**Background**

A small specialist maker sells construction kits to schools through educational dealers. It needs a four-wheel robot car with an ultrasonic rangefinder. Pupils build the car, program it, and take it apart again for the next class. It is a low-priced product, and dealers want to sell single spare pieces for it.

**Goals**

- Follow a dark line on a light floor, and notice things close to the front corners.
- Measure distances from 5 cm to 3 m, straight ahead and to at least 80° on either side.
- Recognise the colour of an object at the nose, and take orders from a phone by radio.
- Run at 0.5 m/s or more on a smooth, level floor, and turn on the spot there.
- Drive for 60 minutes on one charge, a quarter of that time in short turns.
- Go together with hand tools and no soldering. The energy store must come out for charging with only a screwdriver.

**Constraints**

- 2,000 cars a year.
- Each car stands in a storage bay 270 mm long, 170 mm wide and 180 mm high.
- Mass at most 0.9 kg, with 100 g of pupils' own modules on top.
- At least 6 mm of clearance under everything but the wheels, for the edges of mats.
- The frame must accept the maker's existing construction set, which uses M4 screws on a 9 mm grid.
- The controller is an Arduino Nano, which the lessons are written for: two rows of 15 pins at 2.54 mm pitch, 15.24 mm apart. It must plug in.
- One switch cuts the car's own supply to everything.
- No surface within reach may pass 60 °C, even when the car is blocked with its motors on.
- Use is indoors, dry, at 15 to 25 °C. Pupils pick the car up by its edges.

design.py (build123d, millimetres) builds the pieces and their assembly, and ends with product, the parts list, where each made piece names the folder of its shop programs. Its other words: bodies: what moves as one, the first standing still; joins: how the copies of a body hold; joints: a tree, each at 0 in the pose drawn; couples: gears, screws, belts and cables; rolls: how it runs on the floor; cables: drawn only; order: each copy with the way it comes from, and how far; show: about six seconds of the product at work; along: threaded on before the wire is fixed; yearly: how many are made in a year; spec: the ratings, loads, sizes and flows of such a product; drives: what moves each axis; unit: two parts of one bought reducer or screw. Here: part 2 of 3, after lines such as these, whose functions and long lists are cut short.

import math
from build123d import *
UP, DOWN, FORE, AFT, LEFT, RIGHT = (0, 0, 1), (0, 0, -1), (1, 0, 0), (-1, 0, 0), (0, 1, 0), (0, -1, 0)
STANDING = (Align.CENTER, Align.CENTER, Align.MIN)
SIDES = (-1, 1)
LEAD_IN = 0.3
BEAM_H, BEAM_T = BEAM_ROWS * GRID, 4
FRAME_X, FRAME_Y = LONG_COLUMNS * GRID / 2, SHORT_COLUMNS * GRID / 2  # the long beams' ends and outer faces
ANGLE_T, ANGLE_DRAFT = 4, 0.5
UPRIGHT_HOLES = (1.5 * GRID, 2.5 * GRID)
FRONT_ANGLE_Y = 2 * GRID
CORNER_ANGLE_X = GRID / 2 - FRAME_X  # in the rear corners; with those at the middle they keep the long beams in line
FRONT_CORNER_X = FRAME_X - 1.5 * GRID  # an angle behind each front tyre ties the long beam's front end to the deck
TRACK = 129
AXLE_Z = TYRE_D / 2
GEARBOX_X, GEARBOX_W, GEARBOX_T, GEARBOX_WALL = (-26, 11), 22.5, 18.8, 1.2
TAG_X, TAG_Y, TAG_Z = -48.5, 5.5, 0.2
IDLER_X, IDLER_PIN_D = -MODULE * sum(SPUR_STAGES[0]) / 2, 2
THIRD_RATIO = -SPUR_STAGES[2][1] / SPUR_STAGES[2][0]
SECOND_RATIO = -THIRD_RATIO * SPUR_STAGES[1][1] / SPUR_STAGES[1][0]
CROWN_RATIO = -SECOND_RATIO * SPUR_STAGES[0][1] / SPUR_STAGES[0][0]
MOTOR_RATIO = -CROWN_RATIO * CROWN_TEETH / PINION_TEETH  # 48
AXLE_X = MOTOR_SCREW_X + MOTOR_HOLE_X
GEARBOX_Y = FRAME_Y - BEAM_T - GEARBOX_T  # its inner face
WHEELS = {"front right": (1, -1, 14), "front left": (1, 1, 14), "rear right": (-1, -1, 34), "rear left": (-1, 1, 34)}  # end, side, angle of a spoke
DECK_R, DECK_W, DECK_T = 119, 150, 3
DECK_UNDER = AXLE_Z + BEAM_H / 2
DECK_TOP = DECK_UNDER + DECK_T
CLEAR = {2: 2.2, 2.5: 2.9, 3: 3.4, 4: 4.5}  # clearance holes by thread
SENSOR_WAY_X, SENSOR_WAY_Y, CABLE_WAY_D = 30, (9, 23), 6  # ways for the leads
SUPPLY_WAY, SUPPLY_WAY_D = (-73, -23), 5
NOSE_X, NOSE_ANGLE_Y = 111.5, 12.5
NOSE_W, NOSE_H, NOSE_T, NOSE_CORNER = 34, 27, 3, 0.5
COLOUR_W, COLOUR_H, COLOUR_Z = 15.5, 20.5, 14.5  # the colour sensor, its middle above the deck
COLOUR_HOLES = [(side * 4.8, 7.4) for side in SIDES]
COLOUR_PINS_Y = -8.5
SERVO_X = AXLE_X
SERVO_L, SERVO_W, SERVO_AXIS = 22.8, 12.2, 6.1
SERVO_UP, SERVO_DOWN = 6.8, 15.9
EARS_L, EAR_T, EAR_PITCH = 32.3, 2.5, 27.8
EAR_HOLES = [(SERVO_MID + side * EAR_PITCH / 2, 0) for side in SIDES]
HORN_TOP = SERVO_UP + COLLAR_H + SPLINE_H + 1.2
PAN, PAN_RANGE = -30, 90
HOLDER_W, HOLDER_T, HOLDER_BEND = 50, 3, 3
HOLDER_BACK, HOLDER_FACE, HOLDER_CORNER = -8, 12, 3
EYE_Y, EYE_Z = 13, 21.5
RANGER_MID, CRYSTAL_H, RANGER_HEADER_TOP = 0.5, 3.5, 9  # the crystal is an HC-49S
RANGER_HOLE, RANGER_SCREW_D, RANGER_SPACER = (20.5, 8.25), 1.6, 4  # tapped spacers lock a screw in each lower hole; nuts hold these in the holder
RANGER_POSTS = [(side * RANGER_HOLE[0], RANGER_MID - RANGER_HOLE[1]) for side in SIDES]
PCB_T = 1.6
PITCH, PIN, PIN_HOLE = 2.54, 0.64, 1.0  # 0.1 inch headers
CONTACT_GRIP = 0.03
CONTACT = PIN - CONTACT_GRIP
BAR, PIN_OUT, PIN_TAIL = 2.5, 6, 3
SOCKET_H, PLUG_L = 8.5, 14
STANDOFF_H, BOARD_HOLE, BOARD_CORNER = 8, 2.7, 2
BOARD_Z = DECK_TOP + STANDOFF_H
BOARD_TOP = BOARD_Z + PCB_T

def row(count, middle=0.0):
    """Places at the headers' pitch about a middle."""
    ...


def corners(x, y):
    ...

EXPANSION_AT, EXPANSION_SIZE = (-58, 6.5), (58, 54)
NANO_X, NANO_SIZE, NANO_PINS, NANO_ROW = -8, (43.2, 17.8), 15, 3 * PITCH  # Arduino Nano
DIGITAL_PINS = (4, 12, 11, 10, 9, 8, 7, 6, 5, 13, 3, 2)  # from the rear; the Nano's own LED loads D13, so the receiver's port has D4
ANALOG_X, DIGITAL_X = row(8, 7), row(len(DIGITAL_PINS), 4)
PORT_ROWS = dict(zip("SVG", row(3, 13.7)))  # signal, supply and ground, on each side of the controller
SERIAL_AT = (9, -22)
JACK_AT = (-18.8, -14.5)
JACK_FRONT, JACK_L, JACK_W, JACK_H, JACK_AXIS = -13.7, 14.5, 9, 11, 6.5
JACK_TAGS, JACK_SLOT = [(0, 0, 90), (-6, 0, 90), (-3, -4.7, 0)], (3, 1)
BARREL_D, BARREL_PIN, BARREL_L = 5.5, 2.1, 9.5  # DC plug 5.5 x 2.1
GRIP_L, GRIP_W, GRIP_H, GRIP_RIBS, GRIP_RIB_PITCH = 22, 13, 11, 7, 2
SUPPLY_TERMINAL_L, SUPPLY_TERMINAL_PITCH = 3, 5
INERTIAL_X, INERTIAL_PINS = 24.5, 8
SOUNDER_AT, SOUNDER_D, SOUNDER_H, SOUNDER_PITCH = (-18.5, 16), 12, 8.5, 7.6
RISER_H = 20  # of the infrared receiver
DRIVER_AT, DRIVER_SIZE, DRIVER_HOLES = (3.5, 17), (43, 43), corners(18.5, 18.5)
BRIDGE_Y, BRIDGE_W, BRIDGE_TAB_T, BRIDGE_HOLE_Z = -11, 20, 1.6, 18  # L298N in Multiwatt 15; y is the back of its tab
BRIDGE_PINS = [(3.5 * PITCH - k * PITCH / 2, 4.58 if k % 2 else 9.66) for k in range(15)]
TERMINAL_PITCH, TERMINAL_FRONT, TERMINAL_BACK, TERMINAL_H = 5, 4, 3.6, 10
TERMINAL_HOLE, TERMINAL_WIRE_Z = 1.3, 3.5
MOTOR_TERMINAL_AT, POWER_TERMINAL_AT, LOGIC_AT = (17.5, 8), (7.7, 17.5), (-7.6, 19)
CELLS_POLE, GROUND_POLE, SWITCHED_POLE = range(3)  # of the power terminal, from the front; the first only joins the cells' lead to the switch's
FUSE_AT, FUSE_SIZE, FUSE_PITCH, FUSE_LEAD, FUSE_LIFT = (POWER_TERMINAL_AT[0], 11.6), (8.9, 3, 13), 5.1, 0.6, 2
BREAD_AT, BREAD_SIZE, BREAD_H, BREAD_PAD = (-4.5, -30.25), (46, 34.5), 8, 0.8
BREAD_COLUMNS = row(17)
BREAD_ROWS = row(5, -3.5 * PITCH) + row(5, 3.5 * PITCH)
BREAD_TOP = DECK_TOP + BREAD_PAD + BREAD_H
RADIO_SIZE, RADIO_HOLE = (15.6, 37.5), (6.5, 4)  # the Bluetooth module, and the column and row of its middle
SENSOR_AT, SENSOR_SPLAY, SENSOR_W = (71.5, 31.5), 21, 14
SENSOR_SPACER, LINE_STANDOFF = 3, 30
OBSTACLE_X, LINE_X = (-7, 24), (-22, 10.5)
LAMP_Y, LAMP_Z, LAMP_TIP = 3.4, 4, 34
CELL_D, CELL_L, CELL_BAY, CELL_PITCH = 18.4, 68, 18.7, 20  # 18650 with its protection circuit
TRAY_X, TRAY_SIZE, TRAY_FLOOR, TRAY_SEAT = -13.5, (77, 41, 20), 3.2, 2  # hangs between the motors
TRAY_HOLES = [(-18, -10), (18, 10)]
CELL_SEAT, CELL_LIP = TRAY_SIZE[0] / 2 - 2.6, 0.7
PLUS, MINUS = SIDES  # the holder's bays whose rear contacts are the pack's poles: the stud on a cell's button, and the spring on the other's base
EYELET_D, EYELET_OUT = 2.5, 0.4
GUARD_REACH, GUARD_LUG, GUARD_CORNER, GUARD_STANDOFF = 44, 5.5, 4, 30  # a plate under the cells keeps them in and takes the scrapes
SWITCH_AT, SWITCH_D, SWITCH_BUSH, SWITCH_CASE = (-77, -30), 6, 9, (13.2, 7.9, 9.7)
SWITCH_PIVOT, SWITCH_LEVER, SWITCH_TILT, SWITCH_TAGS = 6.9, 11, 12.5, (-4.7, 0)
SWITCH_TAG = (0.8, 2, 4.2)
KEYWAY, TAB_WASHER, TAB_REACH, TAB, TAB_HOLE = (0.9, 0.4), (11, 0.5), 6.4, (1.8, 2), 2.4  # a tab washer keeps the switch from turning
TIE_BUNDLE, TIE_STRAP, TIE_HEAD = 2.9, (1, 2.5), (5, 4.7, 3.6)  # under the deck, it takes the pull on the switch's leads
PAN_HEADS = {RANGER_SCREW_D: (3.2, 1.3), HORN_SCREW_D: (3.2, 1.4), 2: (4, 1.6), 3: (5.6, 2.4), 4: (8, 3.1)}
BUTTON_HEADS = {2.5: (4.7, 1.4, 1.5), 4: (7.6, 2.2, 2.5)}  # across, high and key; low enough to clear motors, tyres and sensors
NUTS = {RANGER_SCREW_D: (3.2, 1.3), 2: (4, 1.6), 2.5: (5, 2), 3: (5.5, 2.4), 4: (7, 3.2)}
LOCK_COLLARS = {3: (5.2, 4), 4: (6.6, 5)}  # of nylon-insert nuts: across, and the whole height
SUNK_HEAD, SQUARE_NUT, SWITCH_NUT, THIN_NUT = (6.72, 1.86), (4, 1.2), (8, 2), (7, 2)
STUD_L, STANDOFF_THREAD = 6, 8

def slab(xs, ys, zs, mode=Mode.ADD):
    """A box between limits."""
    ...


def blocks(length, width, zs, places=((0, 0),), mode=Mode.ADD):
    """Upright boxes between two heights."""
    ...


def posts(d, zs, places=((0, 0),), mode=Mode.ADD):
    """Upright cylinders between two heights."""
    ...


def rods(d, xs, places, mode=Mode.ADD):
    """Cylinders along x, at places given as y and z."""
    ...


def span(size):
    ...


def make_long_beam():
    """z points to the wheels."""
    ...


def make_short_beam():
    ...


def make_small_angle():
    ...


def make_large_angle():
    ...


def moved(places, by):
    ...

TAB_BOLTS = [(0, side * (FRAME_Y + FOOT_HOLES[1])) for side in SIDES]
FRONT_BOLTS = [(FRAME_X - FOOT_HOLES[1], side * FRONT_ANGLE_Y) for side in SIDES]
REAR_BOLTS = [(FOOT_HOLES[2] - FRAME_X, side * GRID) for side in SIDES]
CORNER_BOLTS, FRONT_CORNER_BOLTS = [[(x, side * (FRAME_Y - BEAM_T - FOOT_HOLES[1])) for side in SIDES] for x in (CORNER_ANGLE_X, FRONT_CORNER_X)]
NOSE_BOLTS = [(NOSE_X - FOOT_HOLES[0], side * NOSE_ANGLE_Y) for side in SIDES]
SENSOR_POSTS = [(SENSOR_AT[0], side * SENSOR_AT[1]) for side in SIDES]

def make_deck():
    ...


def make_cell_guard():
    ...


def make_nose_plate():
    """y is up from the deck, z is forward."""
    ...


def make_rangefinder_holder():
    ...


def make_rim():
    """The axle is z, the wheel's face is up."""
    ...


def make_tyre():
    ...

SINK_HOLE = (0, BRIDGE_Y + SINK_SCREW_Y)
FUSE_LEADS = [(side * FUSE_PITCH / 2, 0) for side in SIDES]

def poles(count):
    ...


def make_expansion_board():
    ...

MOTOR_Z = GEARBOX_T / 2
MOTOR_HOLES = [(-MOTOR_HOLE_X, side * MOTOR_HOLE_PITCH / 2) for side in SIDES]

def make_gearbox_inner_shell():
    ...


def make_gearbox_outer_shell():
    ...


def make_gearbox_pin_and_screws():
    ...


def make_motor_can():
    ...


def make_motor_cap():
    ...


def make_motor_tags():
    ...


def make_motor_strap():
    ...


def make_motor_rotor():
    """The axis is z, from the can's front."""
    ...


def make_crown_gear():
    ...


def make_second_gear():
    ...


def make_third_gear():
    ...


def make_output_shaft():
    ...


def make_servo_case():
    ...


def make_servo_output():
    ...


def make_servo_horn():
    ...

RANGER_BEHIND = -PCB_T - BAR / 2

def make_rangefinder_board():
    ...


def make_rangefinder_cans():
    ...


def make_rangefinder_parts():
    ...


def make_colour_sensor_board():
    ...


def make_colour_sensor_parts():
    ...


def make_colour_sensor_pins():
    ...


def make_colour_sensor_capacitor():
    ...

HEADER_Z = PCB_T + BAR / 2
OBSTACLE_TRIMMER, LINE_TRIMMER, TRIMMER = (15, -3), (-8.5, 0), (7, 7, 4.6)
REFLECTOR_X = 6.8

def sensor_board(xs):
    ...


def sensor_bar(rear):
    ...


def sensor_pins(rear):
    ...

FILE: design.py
def make_trimmer():
    with BuildPart() as trimmer:
        blocks(*TRIMMER[:2], (0, TRIMMER[2]))
        chamfer(trimmer.edges().filter_by(Axis.Z), 0.4)
        posts(4.6, (TRIMMER[2] - 0.8, TRIMMER[2]), mode=Mode.SUBTRACT)
    return trimmer.part


def trimmer_rotor(at, proud):
    top = PCB_T + TRIMMER[2]
    posts(4.6, (top - 0.8, top + proud), [at])
    blocks(3.4, 0.7, (top + proud - 0.6, top + proud), [at], Mode.SUBTRACT)
    blocks(0.7, 3.4, (top + proud - 0.6, top + proud), [at], Mode.SUBTRACT)


def lamp(y):
    """A 5 mm lens that looks forward."""
    rods(5, (OBSTACLE_X[1] + 1.5, LAMP_TIP - 2.5), [(y, LAMP_Z)])
    with Locations((LAMP_TIP - 2.5, y, LAMP_Z)):
        Sphere(2.49)


def make_obstacle_sensor_board():
    return sensor_board(OBSTACLE_X)


def make_obstacle_sensor_parts():
    sleeve, lamps = (OBSTACLE_X[1] + 0.5, LAMP_TIP - 1), [(side * LAMP_Y, LAMP_Z) for side in SIDES]
    with BuildPart() as parts:
        rods(6, sleeve, lamps)  # heat-shrink sleeves that shade the lenses
        rods(5, (sleeve[0] + 1, sleeve[1]), lamps, Mode.SUBTRACT)
        lamp(-LAMP_Y)  # the dark receiver
        blocks(5, 4, (PCB_T, PCB_T + 1.5), [(OBSTACLE_TRIMMER[0], 4)])
        blocks(2, 1.2, (PCB_T, PCB_T + 0.6), [(7, y) for y in row(5)])
        sensor_bar(OBSTACLE_X[0])
    return parts.part


def make_obstacle_sensor_emitter():
    with BuildPart() as emitter:
        lamp(LAMP_Y)
    return emitter.part


def make_obstacle_sensor_pins():
    legs, front = [side * LAMP_Y + k * PITCH / 2 for side in SIDES for k in SIDES], OBSTACLE_X[1]
    with BuildPart() as metal:
        sensor_pins(OBSTACLE_X[0])
        trimmer_rotor(OBSTACLE_TRIMMER, 0)
        blocks(0.5, 0.5, (PCB_T, LAMP_Z), [(front - 2, y) for y in legs])
        blocks(2.75, 0.5, (LAMP_Z - 0.25, LAMP_Z + 0.25), [(front - 0.875, y) for y in legs])
        posts(1.2, (-1.4, 0), [(front - 2, y) for y in legs])
    return metal.part


def make_line_sensor_board():
    return sensor_board(LINE_X)


def make_line_sensor_parts():
    with BuildPart() as parts:
        blocks(5.8, 10.2, (PCB_T, PCB_T + 4.8), [(REFLECTOR_X, 0)])  # TCRT5000 with its light barrier
        blocks(5.8, 1, (PCB_T + 4.8, PCB_T + 7), [(REFLECTOR_X, 0)])
        posts(3, (PCB_T + 4.8, PCB_T + 6.6), [(REFLECTOR_X, 2.6)])
        blocks(4, 5, (PCB_T, PCB_T + 1.5), [(-15.5, 0)])
        sensor_bar(LINE_X[0])
    return parts.part


def make_line_sensor_emitter():
    with BuildPart() as emitter:
        posts(3, (PCB_T + 4.8, PCB_T + 6.8), [(REFLECTOR_X, -2.6)])
        fillet(emitter.edges().group_by(Axis.Z)[-1], 1.2)
    return emitter.part


def make_line_sensor_pins():
    with BuildPart() as metal:
        sensor_pins(LINE_X[0])
        trimmer_rotor(LINE_TRIMMER, 2)
    return metal.part


# Bought: modules that stand upright on their pins; x is along the pins' row, z is up from what they plug into

MODULE_FACE = BAR / 2


def module_board(size, low=0.0):
    with BuildPart() as board:
        slab(span(size[0]), (MODULE_FACE, MODULE_FACE + PCB_T), (low, low + size[1]))
    return board.part


def on_face(length, height, thick, places, face=MODULE_FACE):
    """Parts on the -y face of an upright board, at places given as x and z."""
    for x, z in places:
        slab((x - length / 2, x + length / 2), (face - thick, face), (z - height / 2, z + height / 2))


def module_pins(count):
    pins = [(x, 0) for x in row(count)]
    blocks(PIN, PIN, (-PIN_OUT, 0), pins)
    blocks(PIN, PIN, (BAR, BAR + 1.5), pins)
    on_face(PIN, PIN, MODULE_FACE, [(x, BAR + 1.5 - PIN / 2) for x, _ in pins])


RADIO_FACE = MODULE_FACE - 0.8


def make_bluetooth_board():
    return module_board(RADIO_SIZE)


def make_bluetooth_radio():
    with BuildPart() as radio:
        blocks(6 * PITCH, BAR, (0, BAR))
        on_face(13, 26.5, MODULE_FACE - RADIO_FACE, [(0, RADIO_SIZE[1] - 13.8)])
        on_face(6, 6, 0.9, [(-1, 21.5)], RADIO_FACE)
        on_face(8, 5, 0.9, [(0, 14.5)], RADIO_FACE)
        on_face(3, 1.6, 1, [(-4, 8.5)])
    return radio.part


def make_bluetooth_pins():
    with BuildPart() as metal:
        module_pins(6)
        on_face(1, 1.8, 0.6, [(x, 6.5) for x in row(5)] + [(x, 9) for x in row(3, 2.5)])
        on_face(1.6, 0.8, 0.5, [(-2.5, 29), (0.5, 30), (3.5, 30), (-2.5, 27)], RADIO_FACE)
    return metal.part


def make_bluetooth_antenna():
    bars, top = [k * 1.8 - 5.4 for k in range(7)], RADIO_SIZE[1] - 1.5
    with BuildPart() as antenna:
        on_face(0.8, 3, 0.1, [(x, top - 1.5) for x in bars], RADIO_FACE)
        on_face(1.8, 0.7, 0.1, [(x + 0.9, top - 0.35 - 2.3 * (k % 2)) for k, x in enumerate(bars[:-1])], RADIO_FACE)
        on_face(2.5, 2.2, 0.7, [(2.3, 27.5)], RADIO_FACE)  # crystal
    return antenna.part


def make_inertial_board():
    return module_board((21, 16))


def make_inertial_parts():
    with BuildPart() as parts:
        blocks(INERTIAL_PINS * PITCH, BAR, (0, BAR))
        on_face(4, 4, 0.9, [(0, 9.5)])
        on_face(3, 1.6, 1.1, [(6, 9.5)])
        module_pins(INERTIAL_PINS)
    return parts.part


def make_receiver_board():
    return module_board((15, 18.5), RISER_H)


def make_receiver_riser():
    with BuildPart() as riser:
        blocks(3 * PITCH, BAR, (0, RISER_H + BAR))
        blocks(CONTACT, CONTACT, (0, PIN_OUT + 0.5), [(x, 0) for x in row(3)], Mode.SUBTRACT)
        on_face(6, 7, 3, [(0, RISER_H + 12)], MODULE_FACE + PCB_T + 3)
        with Locations((0, MODULE_FACE + PCB_T + 3, RISER_H + 12.5)):
            Sphere(2)
    return riser.part


# Bought: Nano controller, from the top of its sockets


def make_controller_board():
    with BuildPart() as board:
        blocks(*NANO_SIZE, (BAR, BAR + PCB_T))
        posts(1.6, (BAR, BAR + PCB_T), corners(NANO_SIZE[0] / 2 - 1.3, NANO_ROW), Mode.SUBTRACT)
    return board.part


def make_controller_parts():
    top = BAR + PCB_T
    with BuildPart() as parts:
        blocks(NANO_PINS * PITCH, BAR, (0, BAR), [(0, side * NANO_ROW) for side in SIDES])
        with Locations(Location((-3, 0), 45)):
            blocks(7, 7, (top, top + 1.1))
        blocks(3, 5, (top, top + 2), [(7, 0)])
        blocks(2 * PITCH, 3 * PITCH, (top, top + BAR), [(NANO_SIZE[0] / 2 - PITCH, 0)])
    return parts.part


def make_controller_metal():
    top, rear = BAR + PCB_T, -NANO_SIZE[0] / 2
    pins = [(x, side * NANO_ROW) for side in SIDES for x in row(NANO_PINS)]
    with BuildPart() as metal:
        blocks(PIN, PIN, (-PIN_OUT, 0), pins)
        posts(1.5, (top, top + 1.2), pins)
        blocks(PIN, PIN, (top + BAR, top + BAR + PIN_OUT), [(x, y) for x in row(2, -rear - PITCH) for y in row(3)])
        slab((rear - 1.5, rear + 7.7), span(7.7), (top, top + 4))  # mini USB socket
        slab((rear - 1.5, rear + 5), span(6.9), (top + 0.4, top + 3.6), Mode.SUBTRACT)
    return metal.part


# Bought: connectors, standing on a board's top


def grid(columns, rows):
    return [(x, y) for x in row(columns) for y in row(rows)]


def header_bar(columns, rows=1):
    with BuildPart() as bar:
        blocks(columns * PITCH, rows * PITCH, (0, BAR))
        with Locations(*[Location((x, side * rows * PITCH / 2), 45) for x in row(columns - 1) for side in SIDES]):
            blocks(0.6, 0.6, (0, BAR), mode=Mode.SUBTRACT)
        blocks(CONTACT, CONTACT, (0, BAR), grid(columns, rows), Mode.SUBTRACT)
    return bar.part


def header_pins(columns, rows=1):
    with BuildPart() as pins:
        blocks(PIN, PIN, (-PIN_TAIL, BAR + PIN_OUT), grid(columns, rows))
    return pins.part


def socket_strip(count):
    with BuildPart() as strip:
        blocks(count * PITCH, BAR, (0, SOCKET_H))
        blocks(CONTACT, CONTACT, (SOCKET_H - PIN_OUT - 0.5, SOCKET_H), grid(count, 1), Mode.SUBTRACT)
        blocks(PIN, PIN, (-PIN_TAIL, 0), grid(count, 1))
    return strip.part


def jumper_plug(ways, male=False):
    """Crimp housing for 0.1 inch headers, from its mating face."""
    with BuildPart() as plug:
        blocks(ways * PITCH - 0.04, BAR, (0, PLUG_L))
        blocks(1.4, 0.5, (4, 8), [(x, -BAR / 2 + 0.25) for x in row(ways)], Mode.SUBTRACT)  # latch windows
        if male:
            blocks(PIN, PIN, (-PIN_OUT, 0), grid(ways, 1))
        else:
            blocks(CONTACT, CONTACT, (0, PIN_OUT + 0.5), grid(ways, 1), Mode.SUBTRACT)
    return plug.part


def terminal_housing(count):
    """The wires enter from -y."""
    places = [(x, 0) for x in poles(count)]
    with BuildPart() as housing:
        with BuildSketch(Plane.YZ):
            Polygon((-TERMINAL_FRONT, 0), (TERMINAL_BACK, 0), (TERMINAL_BACK, 6.4), (TERMINAL_BACK - 0.4, TERMINAL_H), (1.4 - TERMINAL_FRONT, TERMINAL_H), (-TERMINAL_FRONT, 6.4), align=None)
        extrude(amount=count * TERMINAL_PITCH / 2, both=True)
        blocks(3.8, TERMINAL_FRONT + 2.4, (1.2, 6.4), moved(places, (0, 1.2 - TERMINAL_FRONT / 2)), Mode.SUBTRACT)
        posts(3.8, (6, TERMINAL_H), places, Mode.SUBTRACT)
        posts(1, (0, 2), places, Mode.SUBTRACT)
    return housing.part


def terminal_clamps(count):
    places = [(x, 0) for x in poles(count)]
    with BuildPart() as clamps:
        blocks(3.8, 4.8, (1.2, 6.4), places)
        blocks(2.6, 6, (2, 5.2), places, Mode.SUBTRACT)
        posts(1, (-PIN_TAIL - 0.5, 1.5), places)
        posts(2.5, (TERMINAL_WIRE_Z + 0.8, 6.4), places)
        posts(3.6, (6.4, 8.8), places)
        blocks(4, 0.6, (8, 8.8), places, Mode.SUBTRACT)
    return clamps.part


def make_bridge_body():
    with BuildPart() as body:
        slab(span(BRIDGE_W), (BRIDGE_TAB_T, 4.6), (4, 14.7))
    return body.part


def make_bridge_tab():
    with BuildPart() as metal:
        slab(span(BRIDGE_W), (0, BRIDGE_TAB_T), (4, BRIDGE_HOLE_Z + 3.2))
        chamfer(metal.edges().filter_by(Axis.Y).group_by(Axis.Z)[-1], 2.5)
        with Locations(Plane((0, 0, BRIDGE_HOLE_Z), z_dir=LEFT)):
            Hole(3.75 / 2)
        blocks(0.7, 0.5, (-PIN_TAIL, 3), BRIDGE_PINS)
        for x, y in BRIDGE_PINS:
            slab((x - 0.35, x + 0.35), (2.5, y + 0.25), (2.5, 3))
            slab((x - 0.35, x + 0.35), (2.5, 3), (2.5, 4))
    return metal.part


def make_sounder():
    with BuildPart() as sounder:
        posts(SOUNDER_D, (0, SOUNDER_H))
        posts(2, (SOUNDER_H - 1.5, SOUNDER_H), mode=Mode.SUBTRACT)
        posts(0.7, (-PIN_TAIL, 0), [(side * SOUNDER_PITCH / 2, 0) for side in SIDES])
    return sounder.part


def make_power_socket():
    with BuildPart() as jack:
        slab((JACK_FRONT, JACK_FRONT + 3.5), span(JACK_W), (0, JACK_H))
        slab((JACK_FRONT, JACK_FRONT + JACK_L), span(JACK_W), (0, JACK_AXIS))
        rods(JACK_W - 0.6, (JACK_FRONT, JACK_FRONT + JACK_L), [(0, JACK_AXIS)])
        rods(BARREL_D - CONTACT_GRIP, (JACK_FRONT, JACK_FRONT + BARREL_L), [(0, JACK_AXIS)], Mode.SUBTRACT)
        rods(BARREL_PIN - 0.1, (JACK_FRONT + 1, JACK_FRONT + BARREL_L), [(0, JACK_AXIS)])
        with Locations(*[Location((x, y), turn) for x, y, turn in JACK_TAGS]):
            blocks(2.4, 0.6, (-PIN_TAIL - 0.5, 2))
    return jack.part


def make_power_plug_grip():
    """The barrel points to +x from the grip's shoulder."""
    ribs = GRIP_RIBS * GRIP_RIB_PITCH
    with BuildPart() as grip:
        for x, width, height, corner in ((0, JACK_W - 1, JACK_W - 1, 3.5), (-ribs, GRIP_W - 1, GRIP_H - 1, 1.5)):
            with BuildSketch(Plane.YZ.offset(x)):
                RectangleRounded(width, height, corner)
        loft()
        for k in range(GRIP_RIBS):
            share = math.sin(math.pi / 2 * (k + 0.5) / GRIP_RIBS)
            with BuildSketch(Plane.YZ.offset(-k * GRIP_RIB_PITCH)):
                RectangleRounded(JACK_W + share * (GRIP_W - JACK_W), JACK_W + share * (GRIP_H - JACK_W), 3.5 - 2 * share)
            extrude(amount=-0.6 * GRIP_RIB_PITCH)
        with BuildSketch(Plane.YZ.offset(-ribs)):
            RectangleRounded(GRIP_W, GRIP_H, 1)
        extrude(amount=ribs - GRIP_L)
        rods(BARREL_D - CONTACT_GRIP, (-BARREL_L, 0), [(0, 0)], Mode.SUBTRACT)
    return grip.part


def make_power_plug_barrel():
    with BuildPart() as barrel:
        rods(BARREL_D, (-BARREL_L, BARREL_L), [(0, 0)])
        chamfer(barrel.edges().group_by(Axis.X)[-1], LEAD_IN)
        rods(BARREL_PIN, (0.5, BARREL_L), [(0, 0)], Mode.SUBTRACT)
    return barrel.part


def make_power_plug_terminal():
    with BuildPart() as terminal:
        slab((-GRIP_L - SUPPLY_TERMINAL_L, -GRIP_L), span(GRIP_W - 2), span(GRIP_H - 0.6))
        blocks(3, 3, (-3, 0), [(-GRIP_L - SUPPLY_TERMINAL_L, side * SUPPLY_TERMINAL_PITCH / 2) for side in SIDES], Mode.SUBTRACT)
    return terminal.part


# Bought: breadboard


def make_breadboard():
    points, top = [(x, y) for x in BREAD_COLUMNS for y in BREAD_ROWS], BREAD_PAD + BREAD_H
    with BuildPart() as board:
        blocks(*BREAD_SIZE, (BREAD_PAD, top))
        fillet(board.edges().filter_by(Axis.Z), 0.8)
        blocks(BREAD_SIZE[0] - 8, 2.4, (top - 2, top), mode=Mode.SUBTRACT)
        blocks(3, 1.2, (BREAD_PAD, BREAD_PAD + 4), [(0, -BREAD_SIZE[1] / 2 - 0.6)])  # key for the next board
        blocks(1.1, 1.1, (top - 0.8, top), points, Mode.SUBTRACT)
        blocks(CONTACT, CONTACT, (top - PIN_OUT - 0.5, top), points, Mode.SUBTRACT)
    return board.part


def make_breadboard_pad():
    with BuildPart() as pad:
        blocks(BREAD_SIZE[0] - 0.6, BREAD_SIZE[1] - 0.2, (0, BREAD_PAD))
    return pad.part


# Bought: cell holder, cells, switch, fuse and cable tie

CELL_Z = TRAY_FLOOR + CELL_D / 2
EYELETS = [(side * CELL_PITCH / 2, CELL_Z) for side in SIDES]  # the leads are soldered to them, behind the rear wall


def make_cell_holder():
    length, width, height = TRAY_SIZE
    with BuildPart() as tray:
        blocks(length, width, (0, height))
        fillet(tray.edges().filter_by(Axis.Z), 1)
        blocks(length - 3, CELL_PITCH + CELL_BAY, (TRAY_FLOOR, height), mode=Mode.SUBTRACT)
        blocks(length - 3, CELL_PITCH - CELL_BAY, (TRAY_FLOOR, CELL_Z + 1))
        with BuildSketch(Plane.YZ):  # lips that keep the cells in
            wall = (CELL_PITCH + CELL_BAY) / 2
            Polygon((wall, CELL_Z + 1.5), (wall, CELL_Z + 7), (wall - CELL_LIP, CELL_Z + 4), (wall - CELL_LIP, CELL_Z + 3.2), align=None)
            mirror(about=Plane.YZ)
        extrude(amount=length / 2 - 8, both=True)
        blocks(length / 2, width, (CELL_Z - 1.5, height), mode=Mode.SUBTRACT)  # room for fingers
        rods(EYELET_D, (-length / 2, -CELL_SEAT), EYELETS, Mode.SUBTRACT)
        posts(SUNK_HEAD[0], (TRAY_SEAT, TRAY_FLOOR), TRAY_HOLES, Mode.SUBTRACT)  # the screws' heads lie below the floor
        with Locations(*[(x, y, TRAY_SEAT) for x, y in TRAY_HOLES]):
            CounterSinkHole(CLEAR[3] / 2, SUNK_HEAD[0] / 2, counter_sink_angle=90)
    return tray.part


def make_cell_contacts():
    plate = TRAY_SIZE[0] / 2 - 1.7
    length = plate + CELL_SEAT - CELL_L + 0.2  # the conical springs reach a few tenths into the cells
    with BuildPart(mode=Mode.PRIVATE) as spring:
        with BuildSketch(Plane.XZ):
            Polygon((4.9, 0), (5.6, 0), (3.4, length), (2.7, length), align=None)
        revolve(axis=Axis.Z)
    with BuildPart() as contacts:
        blocks(0.4, 14, (CELL_Z - 6.5, CELL_Z + 6.5), corners(plate, CELL_PITCH / 2))
        blocks(0.4, CELL_PITCH, (CELL_Z + 2, CELL_Z + 6.5), [(plate, 0)])  # the link that puts the cells in series
        rods(EYELET_D, (-TRAY_SIZE[0] / 2 - EYELET_OUT, -plate), EYELETS)
        for side in SIDES:
            rods(6, (side * CELL_SEAT, side * plate), [(side * CELL_PITCH / 2, CELL_Z)])
            with Locations(Location((-side * plate, side * CELL_PITCH / 2, CELL_Z), (0, side * 90, 0))):
                add(spring.part)
    return contacts.part


def make_cell():
    with BuildPart() as cell:
        posts(CELL_D, (0, CELL_L - 1.2))
        fillet(cell.edges().filter_by(GeomType.CIRCLE), 0.45)
        posts(6.6, (CELL_L - 1.2, CELL_L))
        with BuildSketch(Plane.XY.offset(2.6)):  # waist above the protection circuit
            Circle(CELL_D)
            Circle(CELL_D / 2 - 0.3, mode=Mode.SUBTRACT)
        extrude(amount=0.6, mode=Mode.SUBTRACT)
    return cell.part


def make_switch_bush():
    with BuildPart() as bush:
        blocks(*SWITCH_CASE[:2], (-0.6, 0))
        posts(SWITCH_D, (0, SWITCH_BUSH))
        chamfer(bush.edges().group_by(Axis.Z)[-1], 0.4)
        posts(4.4, (SWITCH_PIVOT - 2.2, SWITCH_BUSH), mode=Mode.SUBTRACT)
        blocks(2 * KEYWAY[1], KEYWAY[0], (0, SWITCH_BUSH), [(SWITCH_D / 2, 0)], Mode.SUBTRACT)
    return bush.part


def make_switch_washer():
    """Its key lies in the bush's keyway, and its tab in the deck."""
    (outside, thick), (wide, long), bore = TAB_WASHER, TAB, SWITCH_D / 2 + 0.1
    with BuildPart() as washer:
        posts(outside, (0, thick))
        posts(2 * bore, (0, thick), mode=Mode.SUBTRACT)
        blocks(2 * KEYWAY[1], KEYWAY[0] - 0.1, (0, thick), [(bore, 0)])
        slab((outside / 2 - 1, TAB_REACH), span(wide), (0, thick))
        blocks(thick, wide, (-long, thick), [(TAB_REACH, 0)])
    return washer.part


def make_switch_case():
    with BuildPart() as case:
        blocks(SWITCH_CASE[0] - 0.4, SWITCH_CASE[1] - 0.4, (-SWITCH_CASE[2], -0.6))
        chamfer(case.edges().group_by(Axis.Z)[0], 0.5)
    return case.part


def make_switch_tags():
    with BuildPart() as tags:
        blocks(*SWITCH_TAG[:2], (-SWITCH_CASE[2] - SWITCH_TAG[2], -SWITCH_CASE[2]), [(x, 0) for x in SWITCH_TAGS])
    return tags.part


def make_switch_lever():
    with BuildPart() as lever:
        Sphere(2.16)
        Cone(1, 1.5, SWITCH_LEVER, align=STANDING)
        with Locations((0, 0, SWITCH_LEVER)):
            Sphere(1.5)
    return lever.part


def make_fuse_body():
    """Stands on its leads, above the board's top."""
    with BuildPart() as body:
        blocks(*FUSE_SIZE[:2], (FUSE_LIFT, FUSE_LIFT + FUSE_SIZE[2]))
        fillet(body.edges(), 0.6)
    return body.part


def make_fuse_leads():
    with BuildPart() as leads:
        posts(FUSE_LEAD, (-PIN_TAIL, FUSE_LIFT), FUSE_LEADS)
    return leads.part


def make_cable_tie():
    """The leads run along y."""
    (thick, wide), r = TIE_STRAP, TIE_BUNDLE / 2
    with BuildPart() as tie:
        with Locations((-r - thick / 2, 0, -r - TIE_HEAD[2] / 2)):
            Box(*TIE_HEAD)
            fillet(tie.edges().filter_by(Axis.Z), TIE_HEAD[0] / 5)
            fillet(tie.faces().sort_by(Axis.Z)[0].edges(), thick / 3)
            Box(2 * thick, wide + 0.6, TIE_HEAD[2], mode=Mode.SUBTRACT)
            Box(thick, wide, TIE_HEAD[2])  # the tail, cut flush
        with BuildSketch(Plane.XZ):
            for radius, mode in ((r + thick, Mode.ADD), (r, Mode.SUBTRACT)):
                Circle(radius, mode=mode)
                Rectangle(radius, radius, align=Align.MAX, mode=mode)
        extrude(amount=wide / 2, both=True)
    return tie.part


# Bought: fasteners


def cross_recess(top, width):
    for plane in (Plane.XZ, Plane.YZ):
        with BuildSketch(plane) as wing:
            Polygon((-width / 2, top), (-width / 8, top - width / 2), (width / 8, top - width / 2), (width / 2, top), align=None)
        extrude(wing.sketch, width / 9, both=True, mode=Mode.SUBTRACT)


def pan_screw(d, length, point=None):
    across, high = PAN_HEADS[d]
    tip = point or (d / 2 - 0.12 * d, 0.12 * d)
    with BuildPart() as screw:
        with BuildSketch(Plane.XZ):
            with BuildLine():
                Polyline((0, high), (0, -length), (tip[0], -length), (d / 2, tip[1] - length), (d / 2, 0), (across / 2, 0), (across / 2, 0.45 * high))
                ThreePointArc((across / 2, 0.45 * high), (0.42 * across, 0.78 * high), (0.28 * across, high))
                Line((0.28 * across, high), (0, high))
            make_face()
        revolve(axis=Axis.Z)
        cross_recess(high, 0.55 * across)
    return screw.part


def button_screw(d, length):
    across, high, key = BUTTON_HEADS[d]
    with BuildPart() as screw:
        with BuildSketch(Plane.XZ):
            with BuildLine():
                Polyline((0, high), (0, -length), (0.38 * d, -length), (d / 2, 0.12 * d - length), (d / 2, 0), (across / 2, 0), (across / 2, 0.15 * high))
                ThreePointArc((across / 2, 0.15 * high), (0.37 * across, 0.68 * high), (0.2 * across, high))
                Line((0.2 * across, high), (0, high))
            make_face()
        revolve(axis=Axis.Z)
        with BuildSketch(Plane.XY.offset(high)):
            RegularPolygon(key / 2, 6, major_radius=False)
        extrude(amount=-0.6 * high, mode=Mode.SUBTRACT)
    return screw.part


def sunk_screw(d, length):
    across, high = SUNK_HEAD
    with BuildPart() as screw:
        posts(d, (-length, 0))
        with Locations((0, 0, -high)):
            Cone(d / 2, across / 2, high, align=STANDING)
        with BuildSketch():
            RegularPolygon(1, 6, major_radius=False)
        extrude(amount=-1.5, mode=Mode.SUBTRACT)
    return screw.part


def hexagon(flats, high, d, tapped, stud=0):
    """A nut or standoff from z = 0, with its female threads between the given heights and a stud on top."""
    with BuildPart() as part:
        posts(1.18 * flats, (0, high))
        chamfer(part.edges().filter_by(GeomType.CIRCLE), 0.08 * flats)
        with BuildSketch():
            RegularPolygon(flats / 2, 6, major_radius=False, rotation=30)
        extrude(amount=high, mode=Mode.INTERSECT)
        for zs in tapped:
            posts(d, zs, mode=Mode.SUBTRACT)
        if stud:
            posts(d, (high, high + stud))
    return part.part


def long_standoff(length):
    return hexagon(5.5, length, 3, [(0, STANDOFF_THREAD), (length - STANDOFF_THREAD, length)])


def nut(d, size=None):
    flats, high = size or NUTS[d]
    return hexagon(flats, high, d, [(0, high)])


def lock_nut(d):
    (across, top), high = LOCK_COLLARS[d], NUTS[d][1]
    with BuildPart() as part:
        add(nut(d))
        with Locations((0, 0, high)):
            Cone(across / 2, 0.425 * across, top - high, align=STANDING)
        posts(d, (high, top), mode=Mode.SUBTRACT)
    return part.part


def make_square_nut():
    side, high = SQUARE_NUT
    with BuildPart() as part:
        blocks(side, side, (0, high))
        posts(2, (0, high), mode=Mode.SUBTRACT)
    return part.part


def ring(d, outside, high):
    """A washer or spacer for a thread."""
    with BuildPart() as part:
        posts(outside, (0, high))
        posts(d + 0.2, (0, high), mode=Mode.SUBTRACT)
    return part.part


# Places


def on(point, way, across=None):
    """A place whose z points the given way."""
    return Plane(point, x_dir=across or (FORE if abs(way[0]) < 0.5 else LEFT), z_dir=way).location


def angle_place(corner, foot, upright):
    return on(corner, tuple(Vector(foot).cross(Vector(upright))), foot)


def behind(head, grip, turn=0):
    """Where the nut sits on a screw."""
    return head * Pos(0, 0, -grip) * Rot(180, 0, turn)


def level(places, z, way=UP):
    return [on((x, y, z), way) for x, y in places]


LONG_BEAMS = [on((0, side * (FRAME_Y - BEAM_T / 2), AXLE_Z), (0, side, 0), (side, 0, 0)) for side in SIDES]  # their gate marks face the floor
SHORT_BEAMS = [on((end * (FRAME_X + BEAM_T / 2), 0, AXLE_Z), (end, 0, 0), (0, -end, 0)) for end in (1, -1)]
SMALL_ANGLES = (
    [angle_place((0, side * FRAME_Y, DECK_UNDER), (0, side, 0), DOWN) for side in SIDES]
    + [angle_place((FRAME_X, side * FRONT_ANGLE_Y, DECK_UNDER), AFT, DOWN) for side in SIDES]
    + [angle_place((NOSE_X, side * NOSE_ANGLE_Y, DECK_TOP), AFT, UP) for side in SIDES]
    + [angle_place((x, side * (FRAME_Y - BEAM_T), DECK_UNDER), (0, -side, 0), DOWN) for x in (CORNER_ANGLE_X, FRONT_CORNER_X) for side in SIDES]
)
POCKET_SCREWS, MIDDLE_SCREWS = [[on((0, side * (FRAME_Y + ANGLE_T), DECK_UNDER - drop), (0, side, 0)) for side in SIDES] for drop in UPRIGHT_HOLES]
BEAM_SCREWS = (
    MIDDLE_SCREWS
    + [on((FRAME_X + BEAM_T, y, AXLE_Z), FORE) for _, y in FRONT_BOLTS]
    + [on((-FRAME_X - BEAM_T, y, AXLE_Z), AFT) for _, y in REAR_BOLTS]
    + [on((CORNER_ANGLE_X, side * FRAME_Y, DECK_UNDER - UPRIGHT_HOLES[1]), (0, side, 0)) for side in SIDES]
)
FRAME_SCREWS = level(FRONT_BOLTS + REAR_BOLTS + CORNER_BOLTS, DECK_TOP)
CORNER_SCREWS = [on((FRONT_CORNER_X, side * FRAME_Y, AXLE_Z), (0, side, 0)) for side in SIDES] + level(FRONT_CORNER_BOLTS, DECK_TOP)
CORNER_NUTS = [behind(screw, plate + ANGLE_T) for screw, plate in zip(CORNER_SCREWS, (BEAM_T, BEAM_T, DECK_T, DECK_T))]
DECK_SCREWS = (  # these end flush in plain nuts
    level(TAB_BOLTS, DECK_TOP)
    + level(NOSE_BOLTS, DECK_TOP + ANGLE_T)
    + [on((NOSE_X + NOSE_T, y, DECK_TOP + UPRIGHT_HOLES[0]), FORE) for _, y in NOSE_BOLTS]
)

MOTORS = [on((end * AXLE_X, side * GEARBOX_Y, AXLE_Z), (0, side, 0), (end, 0, 0)) for end, side, _ in WHEELS.values()]
MOTOR_WASHERS = [motor * Pos(x, y, GEARBOX_T + BEAM_T) for motor in MOTORS for x, y in MOTOR_HOLES]
WHEEL_SEAT = Pos(0, 0, TRACK / 2 - GEARBOX_Y)
IDLER, ROTOR = Pos(IDLER_X, 0), on((GEARBOX_X[0], 0, MOTOR_Z), FORE, DOWN)


def geared(ratio, seat=Location()):
    """The four places of a piece that turns with its wheel."""
    return [motor * seat * Rot(0, 0, ratio * angle) for motor, (_, _, angle) in zip(MOTORS, WHEELS.values())]


SERVO = Pos(SERVO_X, 0, DECK_TOP)
SERVO_SCREWS = [SERVO * Pos(x, y, EAR_T) for x, y in EAR_HOLES]
HEAD = SERVO * Rot(0, 0, PAN)
HOLDER = HEAD * Pos(0, 0, HORN_TOP)
RANGER = HOLDER * on((HOLDER_FACE - HOLDER_T - RANGER_SPACER, 0, EYE_Z), FORE)
RANGER_SCREWS = [RANGER * place for place in level(RANGER_POSTS, -PCB_T, DOWN)]
RANGER_PLUG = RANGER * on((0, RANGER_HEADER_TOP, RANGER_BEHIND), LEFT)

NOSE = on((NOSE_X, 0, DECK_TOP), FORE)
COLOUR = NOSE * Pos(0, COLOUR_Z, NOSE_T)
COLOUR_SCREWS = [COLOUR * Pos(x, y, PCB_T) for x, y in COLOUR_HOLES]
COLOUR_PLUG = COLOUR * on((0, COLOUR_PINS_Y, -BAR), DOWN)
OBSTACLE_SENSORS = [Pos(x, y, DECK_TOP + SENSOR_SPACER) * Rot(0, 0, side * SENSOR_SPLAY) for side, (x, y) in zip(SIDES, SENSOR_POSTS)]
LINE_SENSORS = level(SENSOR_POSTS, DECK_UNDER - LINE_STANDOFF, DOWN)
OBSTACLE_PLUGS = [sensor * on((OBSTACLE_X[0], 0, HEADER_Z), AFT) for sensor in OBSTACLE_SENSORS]
LINE_PLUGS = [sensor * on((LINE_X[0], 0, HEADER_Z), AFT) for sensor in LINE_SENSORS]

EXPANSION, DRIVER = Pos(*EXPANSION_AT, BOARD_TOP), Pos(*DRIVER_AT, BOARD_TOP)
ANALOG_PORT, DIGITAL_PORT = EXPANSION * Pos(sum(ANALOG_X) / 8, -PORT_ROWS["V"]), EXPANSION * Pos(sum(DIGITAL_X) / len(DIGITAL_X), PORT_ROWS["V"])
CONTROLLER = EXPANSION * Pos(NANO_X, 0, SOCKET_H)
INERTIAL_SOCKET = EXPANSION * Pos(INERTIAL_X, 0) * Rot(0, 0, 90)
INERTIAL = INERTIAL_SOCKET * Pos(0, 0, SOCKET_H)
JACK = EXPANSION * Pos(*JACK_AT)
POWER_PLUG = JACK * Pos(JACK_FRONT, 0, JACK_AXIS)
BRIDGE = DRIVER * Pos(0, BRIDGE_Y)
MOTOR_TERMINALS = [DRIVER * Pos(end * MOTOR_TERMINAL_AT[0], MOTOR_TERMINAL_AT[1]) * Rot(0, 0, end * 90) for end in (1, -1)]
POWER_TERMINAL = DRIVER * Pos(*POWER_TERMINAL_AT) * Rot(0, 0, 180)
LOGIC = DRIVER * Pos(*LOGIC_AT)
LOGIC_PLUG = LOGIC * Pos(0, 0, BAR)
TRAY = on((TRAY_X, 0, DECK_UNDER - STANDOFF_H), DOWN)
SWITCH = Pos(*SWITCH_AT, DECK_UNDER)
FUSE = DRIVER * Pos(*FUSE_AT)
SINK_SCREW = DRIVER * on((*SINK_HOLE, -PCB_T), DOWN)
GUARD_Z = DECK_UNDER - GUARD_STANDOFF - DECK_T
TIE = on((*SUPPLY_WAY, DECK_UNDER - TIE_HEAD[1] / 2), AFT, RIGHT)


def analog(column, pin="V"):
    """The top of the header's bar at a pin of the analog side."""
    return EXPANSION * Pos(ANALOG_X[column], -PORT_ROWS[pin], BAR) * Rot(0, 0, 90)

def digital(number, pin="V"):
    return EXPANSION * Pos(DIGITAL_X[DIGITAL_PINS.index(number)], PORT_ROWS[pin], BAR) * Rot(0, 0, 90)


def bread(column, line):
    return Pos(BREAD_AT[0] + BREAD_COLUMNS[0] + column * PITCH, BREAD_AT[1] + BREAD_ROWS[line], BREAD_TOP)


RECEIVER, RADIO = digital(4), bread(*RADIO_HOLE)
SINGLE_PLUGS = [analog(1, "S"), analog(7, "S"), digital(12, "S"), digital(11, "S"), digital(3, "S")]
ANALOG_PLUGS, DIGITAL_PLUGS = [analog(k) for k in (0, 2, 3, 4, 5, 6)], [digital(13), digital(2)]
DRIVE_PLUG = EXPANSION * Pos(sum(DIGITAL_X[3:9]) / 6, PORT_ROWS["S"], BAR)
BREAD_PLUGS = {  # column and row; each column joins its five rows on one side of the groove
    "radio in": (5, 0), "radio out": (6, 0), "radio ground": (7, 1), "radio supply": (8, 1),
    "right ground": (11, 2), "left ground": (11, 3), "ground": (11, 4),
    "right supply": (15, 2), "left supply": (15, 3), "supply": (15, 4),
    "right line": (14, 3), "left line": (16, 3), "right signal": (14, 6), "left signal": (16, 7),
}


# Cables

JUMPER_D, SERVO_WIRE_D, POWER_WIRE_D, MOTOR_WIRE_D, LINK_D = 1.3, 1.1, 1.4, 1.2, 0.6  # the power wire is 0.34 mm2, for 5 A; the motors' 0.2 mm2
INSULATION = {
    "yellow": "#f2d818", "orange": "#f58220", "red": "#d8202c", "brown": "#9a4a28", "green": "#22b090", "blue": "#2858b8",
    "purple": "#b03870", "pink": "#d84880", "lilac": "#b8b0d4", "grey": "#8a8a90", "white": "#ececf0", "black": "#1c1a1e",
}


def lead_end(place, body="chassis"):
    """A wire's end: its body, its point and the way that the wire leaves."""
    return body, place.position, Plane(place).z_dir


def tip(plug, pin=0, ways=1, body="chassis"):
    return lead_end(plug * Pos(row(ways)[pin], 0, PLUG_L), body)


def tips(plug, ways, body="chassis"):
    return [tip(plug, pin, ways, body) for pin in range(ways)]


def jumper(name):
    return tip(bread(*BREAD_PLUGS[name]))


def clamped(terminal, count, pole, side):
    """Each pole takes two wires, side by side."""
    return lead_end(terminal * on((poles(count)[pole] + side * POWER_WIRE_D / 2, -2, TERMINAL_WIRE_Z), RIGHT))


def soldered(place, way):
    return "chassis", place.position, Vector(way).normalized()


def heading(before, point, after):
    """The tangent of the arc through three points."""
    a, b = point - before, after - point
    return (a.normalized() * b.length + b.normalized() * a.length).normalized()


def lanes(route, count, across, d=JUMPER_D):
    """Routes of wires that lie side by side; the first begins furthest against the direction across."""
    points, across, sides = [Vector(p) for p in route], Vector(across), []
    for k in range(len(points)):
        way = (points[min(k + 1, len(points) - 1)] - points[max(k - 1, 0)]).normalized()
        across = (across - way * across.dot(way)).normalized()
        sides.append(across)
    return [[p + side * (n - (count - 1) / 2) * d for p, side in zip(points, sides)] for n in range(count)]


def wire(colour, start, route, stop, d=JUMPER_D):
    points = [start[1], *map(Vector, route), stop[1]]
    ways = [start[2], *map(heading, points, points[1:], points[2:]), -stop[2]]
    bodies = [start[0], *["chassis"] * len(route), stop[0]]
    return {"d": d, "finish": INSULATION[colour] + " plastic", "through": [[b, [round(v, 2) for v in p], [round(v, 3) for v in w]] for b, p, w in zip(bodies, points, ways)]}


def ribbon(colours, starts, route, stops, d=JUMPER_D):
    routes = lanes(route, len(starts), starts[-1][1] - starts[0][1], d)
    return [wire(*parts, d) for parts in zip(colours.split(), starts, routes, stops)]


def port(place, number, pins):
    return [tip(place(number, pin)) for pin in pins]


def motor_tag(motor, pole, way):
    return soldered(MOTORS[motor] * Pos(TAG_X, SIDES[pole] * TAG_Y, TAG_Z), way)


def switch_tag(pole, way):
    return soldered(SWITCH * Pos(SWITCH_TAGS[pole], 0, -SWITCH_CASE[2] - 4), way)


def cell_lead(pole):
    return soldered(TRAY * Pos(-TRAY_SIZE[0] / 2 - EYELET_OUT, pole * CELL_PITCH / 2, CELL_Z), (-1, 0, 2))


def plug_pole(pole):
    return lead_end(POWER_PLUG * on((1.5 - GRIP_L - SUPPLY_TERMINAL_L, SIDES[pole] * SUPPLY_TERMINAL_PITCH / 2, -1.5), AFT))


def bread_link(column):
    ends = [lead_end(bread(column, line)) for line in (4, 5)]
    return wire("orange", ends[0], [(ends[0][1] + ends[1][1]) / 2 + Vector(0, 0, 1.5 * PITCH)], ends[1], LINK_D)


SIGNAL_LEADS = [
    *ribbon("yellow orange red brown", tips(RANGER_PLUG, 4, "head"), [(57, -1, 137), (34, 3, 150), (6, 9, 139), (-20, 15, 118), (-37, 19, 94)], port(digital, 2, "GS") + port(digital, 3, "S") + port(digital, 2, "V")),
    *ribbon("yellow green", [jumper("radio in"), jumper("radio out")], [(-14, -44, 98), (-21, -36, 123), (-40, -13, 136), (-57, 10, 122), (-62, 18, 97)], port(digital, 12, "S") + port(digital, 11, "S")),
    *ribbon("blue pink", [jumper("radio ground"), jumper("radio supply")], [(-8, -42, 91), (-11, -39, 110), (-9, -16, 131), (-9, 5, 134), (-14, 22, 126), (-30, 29, 109), (-42, 25, 91)], port(digital, 13, "GV")),
    *ribbon("green blue purple grey", tips(DRIVE_PLUG, 6)[:4], [(-61, 15, 93), (-67, 8, 109), (-59, 8, 123), (-39, 16, 130), (-20, 28, 122), (-8, 35, 104)], tips(LOGIC_PLUG, 6)[1:5]),
    *ribbon("white black", tips(DRIVE_PLUG, 6)[4:], [(-54, 18, 94), (-60, 18, 117), (-54, 21, 132), (-37, 26, 138), (-16, 33, 132), (-5, 39, 113)], tips(LOGIC_PLUG, 6)[::5]),
    *ribbon("yellow orange red", port(analog, 3, "VGS"), [(-46, -8, 90), (-31, -10, 110), (-1, -17, 125), (22, -24, 117), (33, -27, 98), (35.5, -27, 78), (38.5, -23, 60.5)], tips(OBSTACLE_PLUGS[0], 3)),
    *ribbon("white grey brown", port(analog, 2, "VGS"), [(-49, -6, 89), (-33, -3, 108), (-8, 6, 122), (10, 14, 114), (22, 21, 92), (31, 24, 73), (41, 22, 59)], tips(OBSTACLE_PLUGS[1], 3)),
    *ribbon("red orange", [jumper("ground"), jumper("supply")], [(5, -31, 85), (-10, -22, 91), (-36, -13, 92)], port(analog, 6, "GV")),
    wire("yellow", jumper("right signal"), [(6, -21, 85), (-12, -14, 94), (-37, -4, 93)], tip(analog(6, "S"))),
    wire("green", jumper("left signal"), [(10, -19, 84), (-10, -11, 92), (-35, -2, 89)], tip(analog(7, "S"))),
    *map(bread_link, (14, 16)),
    *ribbon(
        "black brown red orange yellow green", tips(COLOUR_PLUG, 6),
        [(88, -3, 55.5), (76, -12, 55), (52, -14, 54.5), (30, -10, 54), (12, -8.7, 54), (-12, -8.7, 54), (-23, -8.7, 64), (-26, -9, 77), (-38, -8.5, 85)],
        port(analog, 5, "V") + port(analog, 4, "GVS") + port(analog, 5, "S") + port(analog, 1, "S"),  # VL, GND, VCC, SDA, SCL, INT
    ),
    *ribbon(
        "brown red orange", [lead_end(SERVO * on((SERVO_AXIS, k * SERVO_WIRE_D, 4 - SERVO_DOWN), FORE)) for k in (-1, 0, 1)],
        [(69, 6, 37.6), (62, 12, 37.6), (46, 10.5, 37.6), (35, 8.5, 39.5), (30.5, 8.2, 48), (27.5, 4, 66), (21, -6, 80), (6, -8, 84), (-7, -12, 75), (-17, -19, 63), (-30, -25, 60), (-44, -27, 54), (-57, -26, 60), (-61, -22, 73), (-60, -15, 82)],
        port(analog, 0, "GVS"), SERVO_WIRE_D,
    ),
]

# The line sensors' six wires arch in two ribbons to the way in the deck, and part below it to the right and the left
LINE_ABOVE = lanes([(7, -35, 99), (15, -19, 110), (21, -2, 102), (26.5, 15, 80)], 2, LEFT) + lanes([(21, -34, 100), (27, -17, 110), (27, 1, 102), (26.5, 11, 82)], 4, FORE)
LINE_BELOW = {
    -1: lanes([(32, 11, 32), (38, 1, 25), (34, -11, 21.5), (26.5, -19.5, 17), (27, -27, 14.3)], 3, AFT),
    1: lanes([(29.5, 16, 30), (28.5, 20, 20), (29, 27, 14.5)], 3, FORE),
}
LINE_WIRES = [  # colour, plug on the breadboard, sensor, its pin, and y in the way
    ("white", "right ground", -1, 1, 16.4), ("black", "left ground", 1, 1, 17.8), ("blue", "right line", -1, 2, 10.8),
    ("lilac", "right supply", -1, 0, 12.2), ("white", "left supply", 1, 0, 13.6), ("lilac", "left line", 1, 2, 15),
]
LINE_LEADS = [
    wire(colour, jumper(name), above + [(SENSOR_WAY_X - 1.5, y, DECK_TOP + 6), (SENSOR_WAY_X - 1, y, DECK_UNDER - 2)] + LINE_BELOW[side][pin], tip(LINE_PLUGS[SIDES.index(side)], pin, 3))
    for (colour, name, side, pin, y), above in zip(LINE_WIRES, LINE_ABOVE)
]


def supply_wire(colour, pole, side, height, route, stop):
    """It loops from the power terminal back under the driver."""
    start = clamped(POWER_TERMINAL, 3, pole, side)
    radius = (start[1].Z - height) / 2
    centre = start[1] + Vector(0, TERMINAL_FRONT, -radius)
    loop = [centre + Vector(0, 0, radius).rotate(Axis.X, -turn) for turn in range(0, 181, 45)]
    return wire(colour, start, loop + [loop[-1] - Vector(0, 6, 0), *route], stop, POWER_WIRE_D)


# Each motor, the switch and the cell holder come with two leads of their own, which end in the driver's screw terminals
ALONG_DECK = lanes([(3, 22, 53.2), (-20, 8, 53.5), (-42, -5, 53.5), (-58, -16, 53.5)], 4, FORE, POWER_WIRE_D)
SUPPLY_LEADS = [
    supply_wire("red", CELLS_POLE, -1, 51.2, [(10, 24, 51.2), (-6, 17.5, 51.2), (-18, 17, 52.2), (-23.5, 17, 48), (-29, 17, 43), (-40, 15.5, 42), (-50, 11.5, 41.5), (-54.5, 10, 35)], cell_lead(PLUS)),
    supply_wire("black", GROUND_POLE, -1, 51.2, [(6, 26, 51.2), (-6, 19.3, 51.2), (-18, 18.6, 52.2), (-23.5, 18.6, 48), (-29, 18.6, 41), (-38, 14, 40), (-43, 2, 41), (-50, -8, 41.5), (-54.5, -10, 35)], cell_lead(MINUS)),
    supply_wire("red", CELLS_POLE, 1, 53.2, ALONG_DECK[3] + [(-68, -22.5, 53), (-72.4, -23.6, 50), (-73, -23.7, 47), (-73, -23.7, 42), (-72, -23.6, 37), (-73.2, -26, 33.2)], switch_tag(1, (0.6, 0.75, -0.25))),
    supply_wire("red", SWITCHED_POLE, -1, 53.2, ALONG_DECK[2] + [(-68, -21, 53), (-72.4, -22.2, 50), (-73, -22.3, 47), (-73, -22.3, 42), (-74.5, -21.5, 35), (-79, -24.5, 31)], switch_tag(0, (0.3, 1, -0.7))),
    supply_wire("black", GROUND_POLE, 1, 53.2, ALONG_DECK[1] + [(-70, -20, 54.5), (-82, -22.5, 55.5), (-100, -20, 58.5), (-114, -16, 57.5), (-119.5, -12.5, 59), (-119, -7.5, 62.5)], plug_pole(1)),
    supply_wire("red", SWITCHED_POLE, 1, 53.2, ALONG_DECK[0] + [(-70, -20.5, 56), (-82, -24, 57), (-100, -21, 60.5), (-112, -20.5, 60.5), (-118.5, -18, 61.5), (-119, -13.5, 63.2)], plug_pole(0)),
]
TO_RIGHT = lanes([(30.5, 23.5, 57), (31, 21.8, 49), (25.5, 20.5, 42.5), (16, 10, 42), (14, -10, 42)], 4, LEFT, MOTOR_WIRE_D)
TO_LEFT = lanes([(-23.5, 24.5, 57), (-24.5, 24, 49), (-19, 23.5, 42.5)], 4, RIGHT, MOTOR_WIRE_D)
MOTOR_WIRES = [  # terminal, its pole, and the side in it; route; tag
    (0, 0, -1, TO_RIGHT[0] + [(14, -21, 41)], motor_tag(0, 1, (1, 1, 0.4))),
    (0, 0, 1, TO_RIGHT[1] + [(8, -19.5, 43), (-1, -22.5, 39), (-6, -23, 32)], motor_tag(2, 1, (0.3, 1, 0.6))),
    (0, 1, -1, TO_RIGHT[2] + [(12, -19.5, 41), (10.5, -23.3, 33.5)], motor_tag(0, 0, (0.4, 1, 0.7))),
    (0, 1, 1, TO_RIGHT[3] + [(7, -16.5, 41), (-2, -21, 41)], motor_tag(2, 0, (0.8, 1, 0.4))),
    (1, 0, -1, TO_LEFT[0] + [(-13, 24.5, 40)], motor_tag(3, 1, (-1, -0.7, 0.2))),
    (1, 0, 1, TO_LEFT[1] + [(-6, 23, 41), (2, 23, 34)], motor_tag(1, 1, (-0.6, -1, 0.8))),
    (1, 1, -1, TO_LEFT[2] + [(-13, 22.3, 35)], motor_tag(3, 0, (-0.5, -1, 0.9))),
    (1, 1, 1, TO_LEFT[3] + [(-8, 21, 43), (2, 22.5, 41)], motor_tag(1, 0, (-1, -1, 0.4))),
]
MOTOR_LEADS = [wire(("red", "black")[pole], clamped(MOTOR_TERMINALS[n], 2, pole, side), route, tag, MOTOR_WIRE_D) for n, pole, side, route, tag in MOTOR_WIRES]
CABLES = SIGNAL_LEADS + LINE_LEADS + SUPPLY_LEADS + MOTOR_LEADS


if __name__ == "__main__":

    def at(places, piece):
        return [place * piece for place in places]

    assembly = Compound(children=[
        Pos(0, 0, DECK_UNDER) * make_deck(),  # Deck-1
        *at(LONG_BEAMS, make_long_beam()),  # Long beam
        *at(SHORT_BEAMS, make_short_beam()),  # Short beam
        *at(SMALL_ANGLES, make_small_angle()),  # Small angle
        angle_place((-FRAME_X, 0, DECK_UNDER), FORE, DOWN) * make_large_angle(),  # Large angle-1
        NOSE * make_nose_plate(),  # Nose plate-1
        Pos(TRAY_X, 0, GUARD_Z) * make_cell_guard(),  # Cell guard-1
        *at(geared(1, WHEEL_SEAT), make_rim()),  # Rim
        *at(geared(1, WHEEL_SEAT), make_tyre()),  # Tyre
        *at(MOTORS, make_gearbox_inner_shell()),  # Gearbox inner shell
        *at(MOTORS, make_gearbox_outer_shell()),  # Gearbox outer shell
        *at(MOTORS, make_gearbox_pin_and_screws()),  # Gearbox pin and screws
        *at(MOTORS, make_motor_can()),  # Motor can
        *at(MOTORS, make_motor_cap()),  # Motor cap
        *at(MOTORS, make_motor_tags()),  # Motor tags
        *at(MOTORS, make_motor_strap()),  # Motor strap
        *at(geared(MOTOR_RATIO, ROTOR), make_motor_rotor()),  # Motor rotor
        *at(geared(CROWN_RATIO, IDLER), make_crown_gear()),  # Crown gear
        *at(geared(SECOND_RATIO), make_second_gear()),  # Second gear
        *at(geared(THIRD_RATIO, IDLER), make_third_gear()),  # Third gear
        *at(geared(1), make_output_shaft()),  # Output shaft
        SERVO * make_servo_case(),  # Servo case-1
        HEAD * make_servo_output(),  # Servo output-1
        HEAD * make_servo_horn(),  # Servo horn-1
        HOLDER * make_rangefinder_holder(),  # Rangefinder holder-1
        RANGER * make_rangefinder_board(),  # Rangefinder board-1
        RANGER * make_rangefinder_cans(),  # Rangefinder cans-1
        RANGER * make_rangefinder_parts(),  # Rangefinder parts-1
        COLOUR * make_colour_sensor_board(),  # Colour sensor board-1
        COLOUR * make_colour_sensor_parts(),  # Colour sensor parts-1
        COLOUR * make_colour_sensor_pins(),  # Colour sensor pins-1
        COLOUR * make_colour_sensor_capacitor(),  # Colour sensor capacitor-1
        *at(OBSTACLE_SENSORS, make_obstacle_sensor_board()),  # Obstacle sensor board
        *at(OBSTACLE_SENSORS, make_obstacle_sensor_parts()),  # Obstacle sensor parts
        *at(OBSTACLE_SENSORS, make_obstacle_sensor_emitter()),  # Obstacle sensor emitter
        *at(OBSTACLE_SENSORS, make_obstacle_sensor_pins()),  # Obstacle sensor pins
        *at([sensor * Pos(*OBSTACLE_TRIMMER, PCB_T) for sensor in OBSTACLE_SENSORS], make_trimmer()),  # Obstacle sensor trimmer
        *at(LINE_SENSORS, make_line_sensor_board()),  # Line sensor board
        *at(LINE_SENSORS, make_line_sensor_parts()),  # Line sensor parts
        *at(LINE_SENSORS, make_line_sensor_emitter()),  # Line sensor emitter
        *at(LINE_SENSORS, make_line_sensor_pins()),  # Line sensor pins
        *at([sensor * Pos(*LINE_TRIMMER, PCB_T) for sensor in LINE_SENSORS], make_trimmer()),  # Line sensor trimmer
        Pos(*EXPANSION_AT, BOARD_Z) * make_expansion_board(),  # Expansion board-1
        *at([EXPANSION * Pos(NANO_X, side * NANO_ROW) for side in SIDES], socket_strip(NANO_PINS)),  # Controller socket
        INERTIAL_SOCKET * socket_strip(INERTIAL_PINS),  # Inertial socket-1
        ANALOG_PORT * header_bar(len(ANALOG_X), 3),  # Analog header bar-1
        ANALOG_PORT * header_pins(len(ANALOG_X), 3),  # Analog header pins-1
        DIGITAL_PORT * header_bar(len(DIGITAL_X), 3),  # Digital header bar-1
        DIGITAL_PORT * header_pins(len(DIGITAL_X), 3),  # Digital header pins-1
        EXPANSION * Pos(*SERIAL_AT) * header_bar(4),  # Serial header bar-1
        EXPANSION * Pos(*SERIAL_AT) * header_pins(4),  # Serial header pins-1
        EXPANSION * Pos(*SOUNDER_AT) * make_sounder(),  # Sounder-1
        JACK * make_power_socket(),  # Power socket-1
        POWER_PLUG * make_power_plug_grip(),  # Power plug grip-1
        POWER_PLUG * make_power_plug_barrel(),  # Power plug barrel-1
        POWER_PLUG * make_power_plug_terminal(),  # Power plug terminal-1
        CONTROLLER * make_controller_board(),  # Controller board-1
        CONTROLLER * make_controller_parts(),  # Controller parts-1
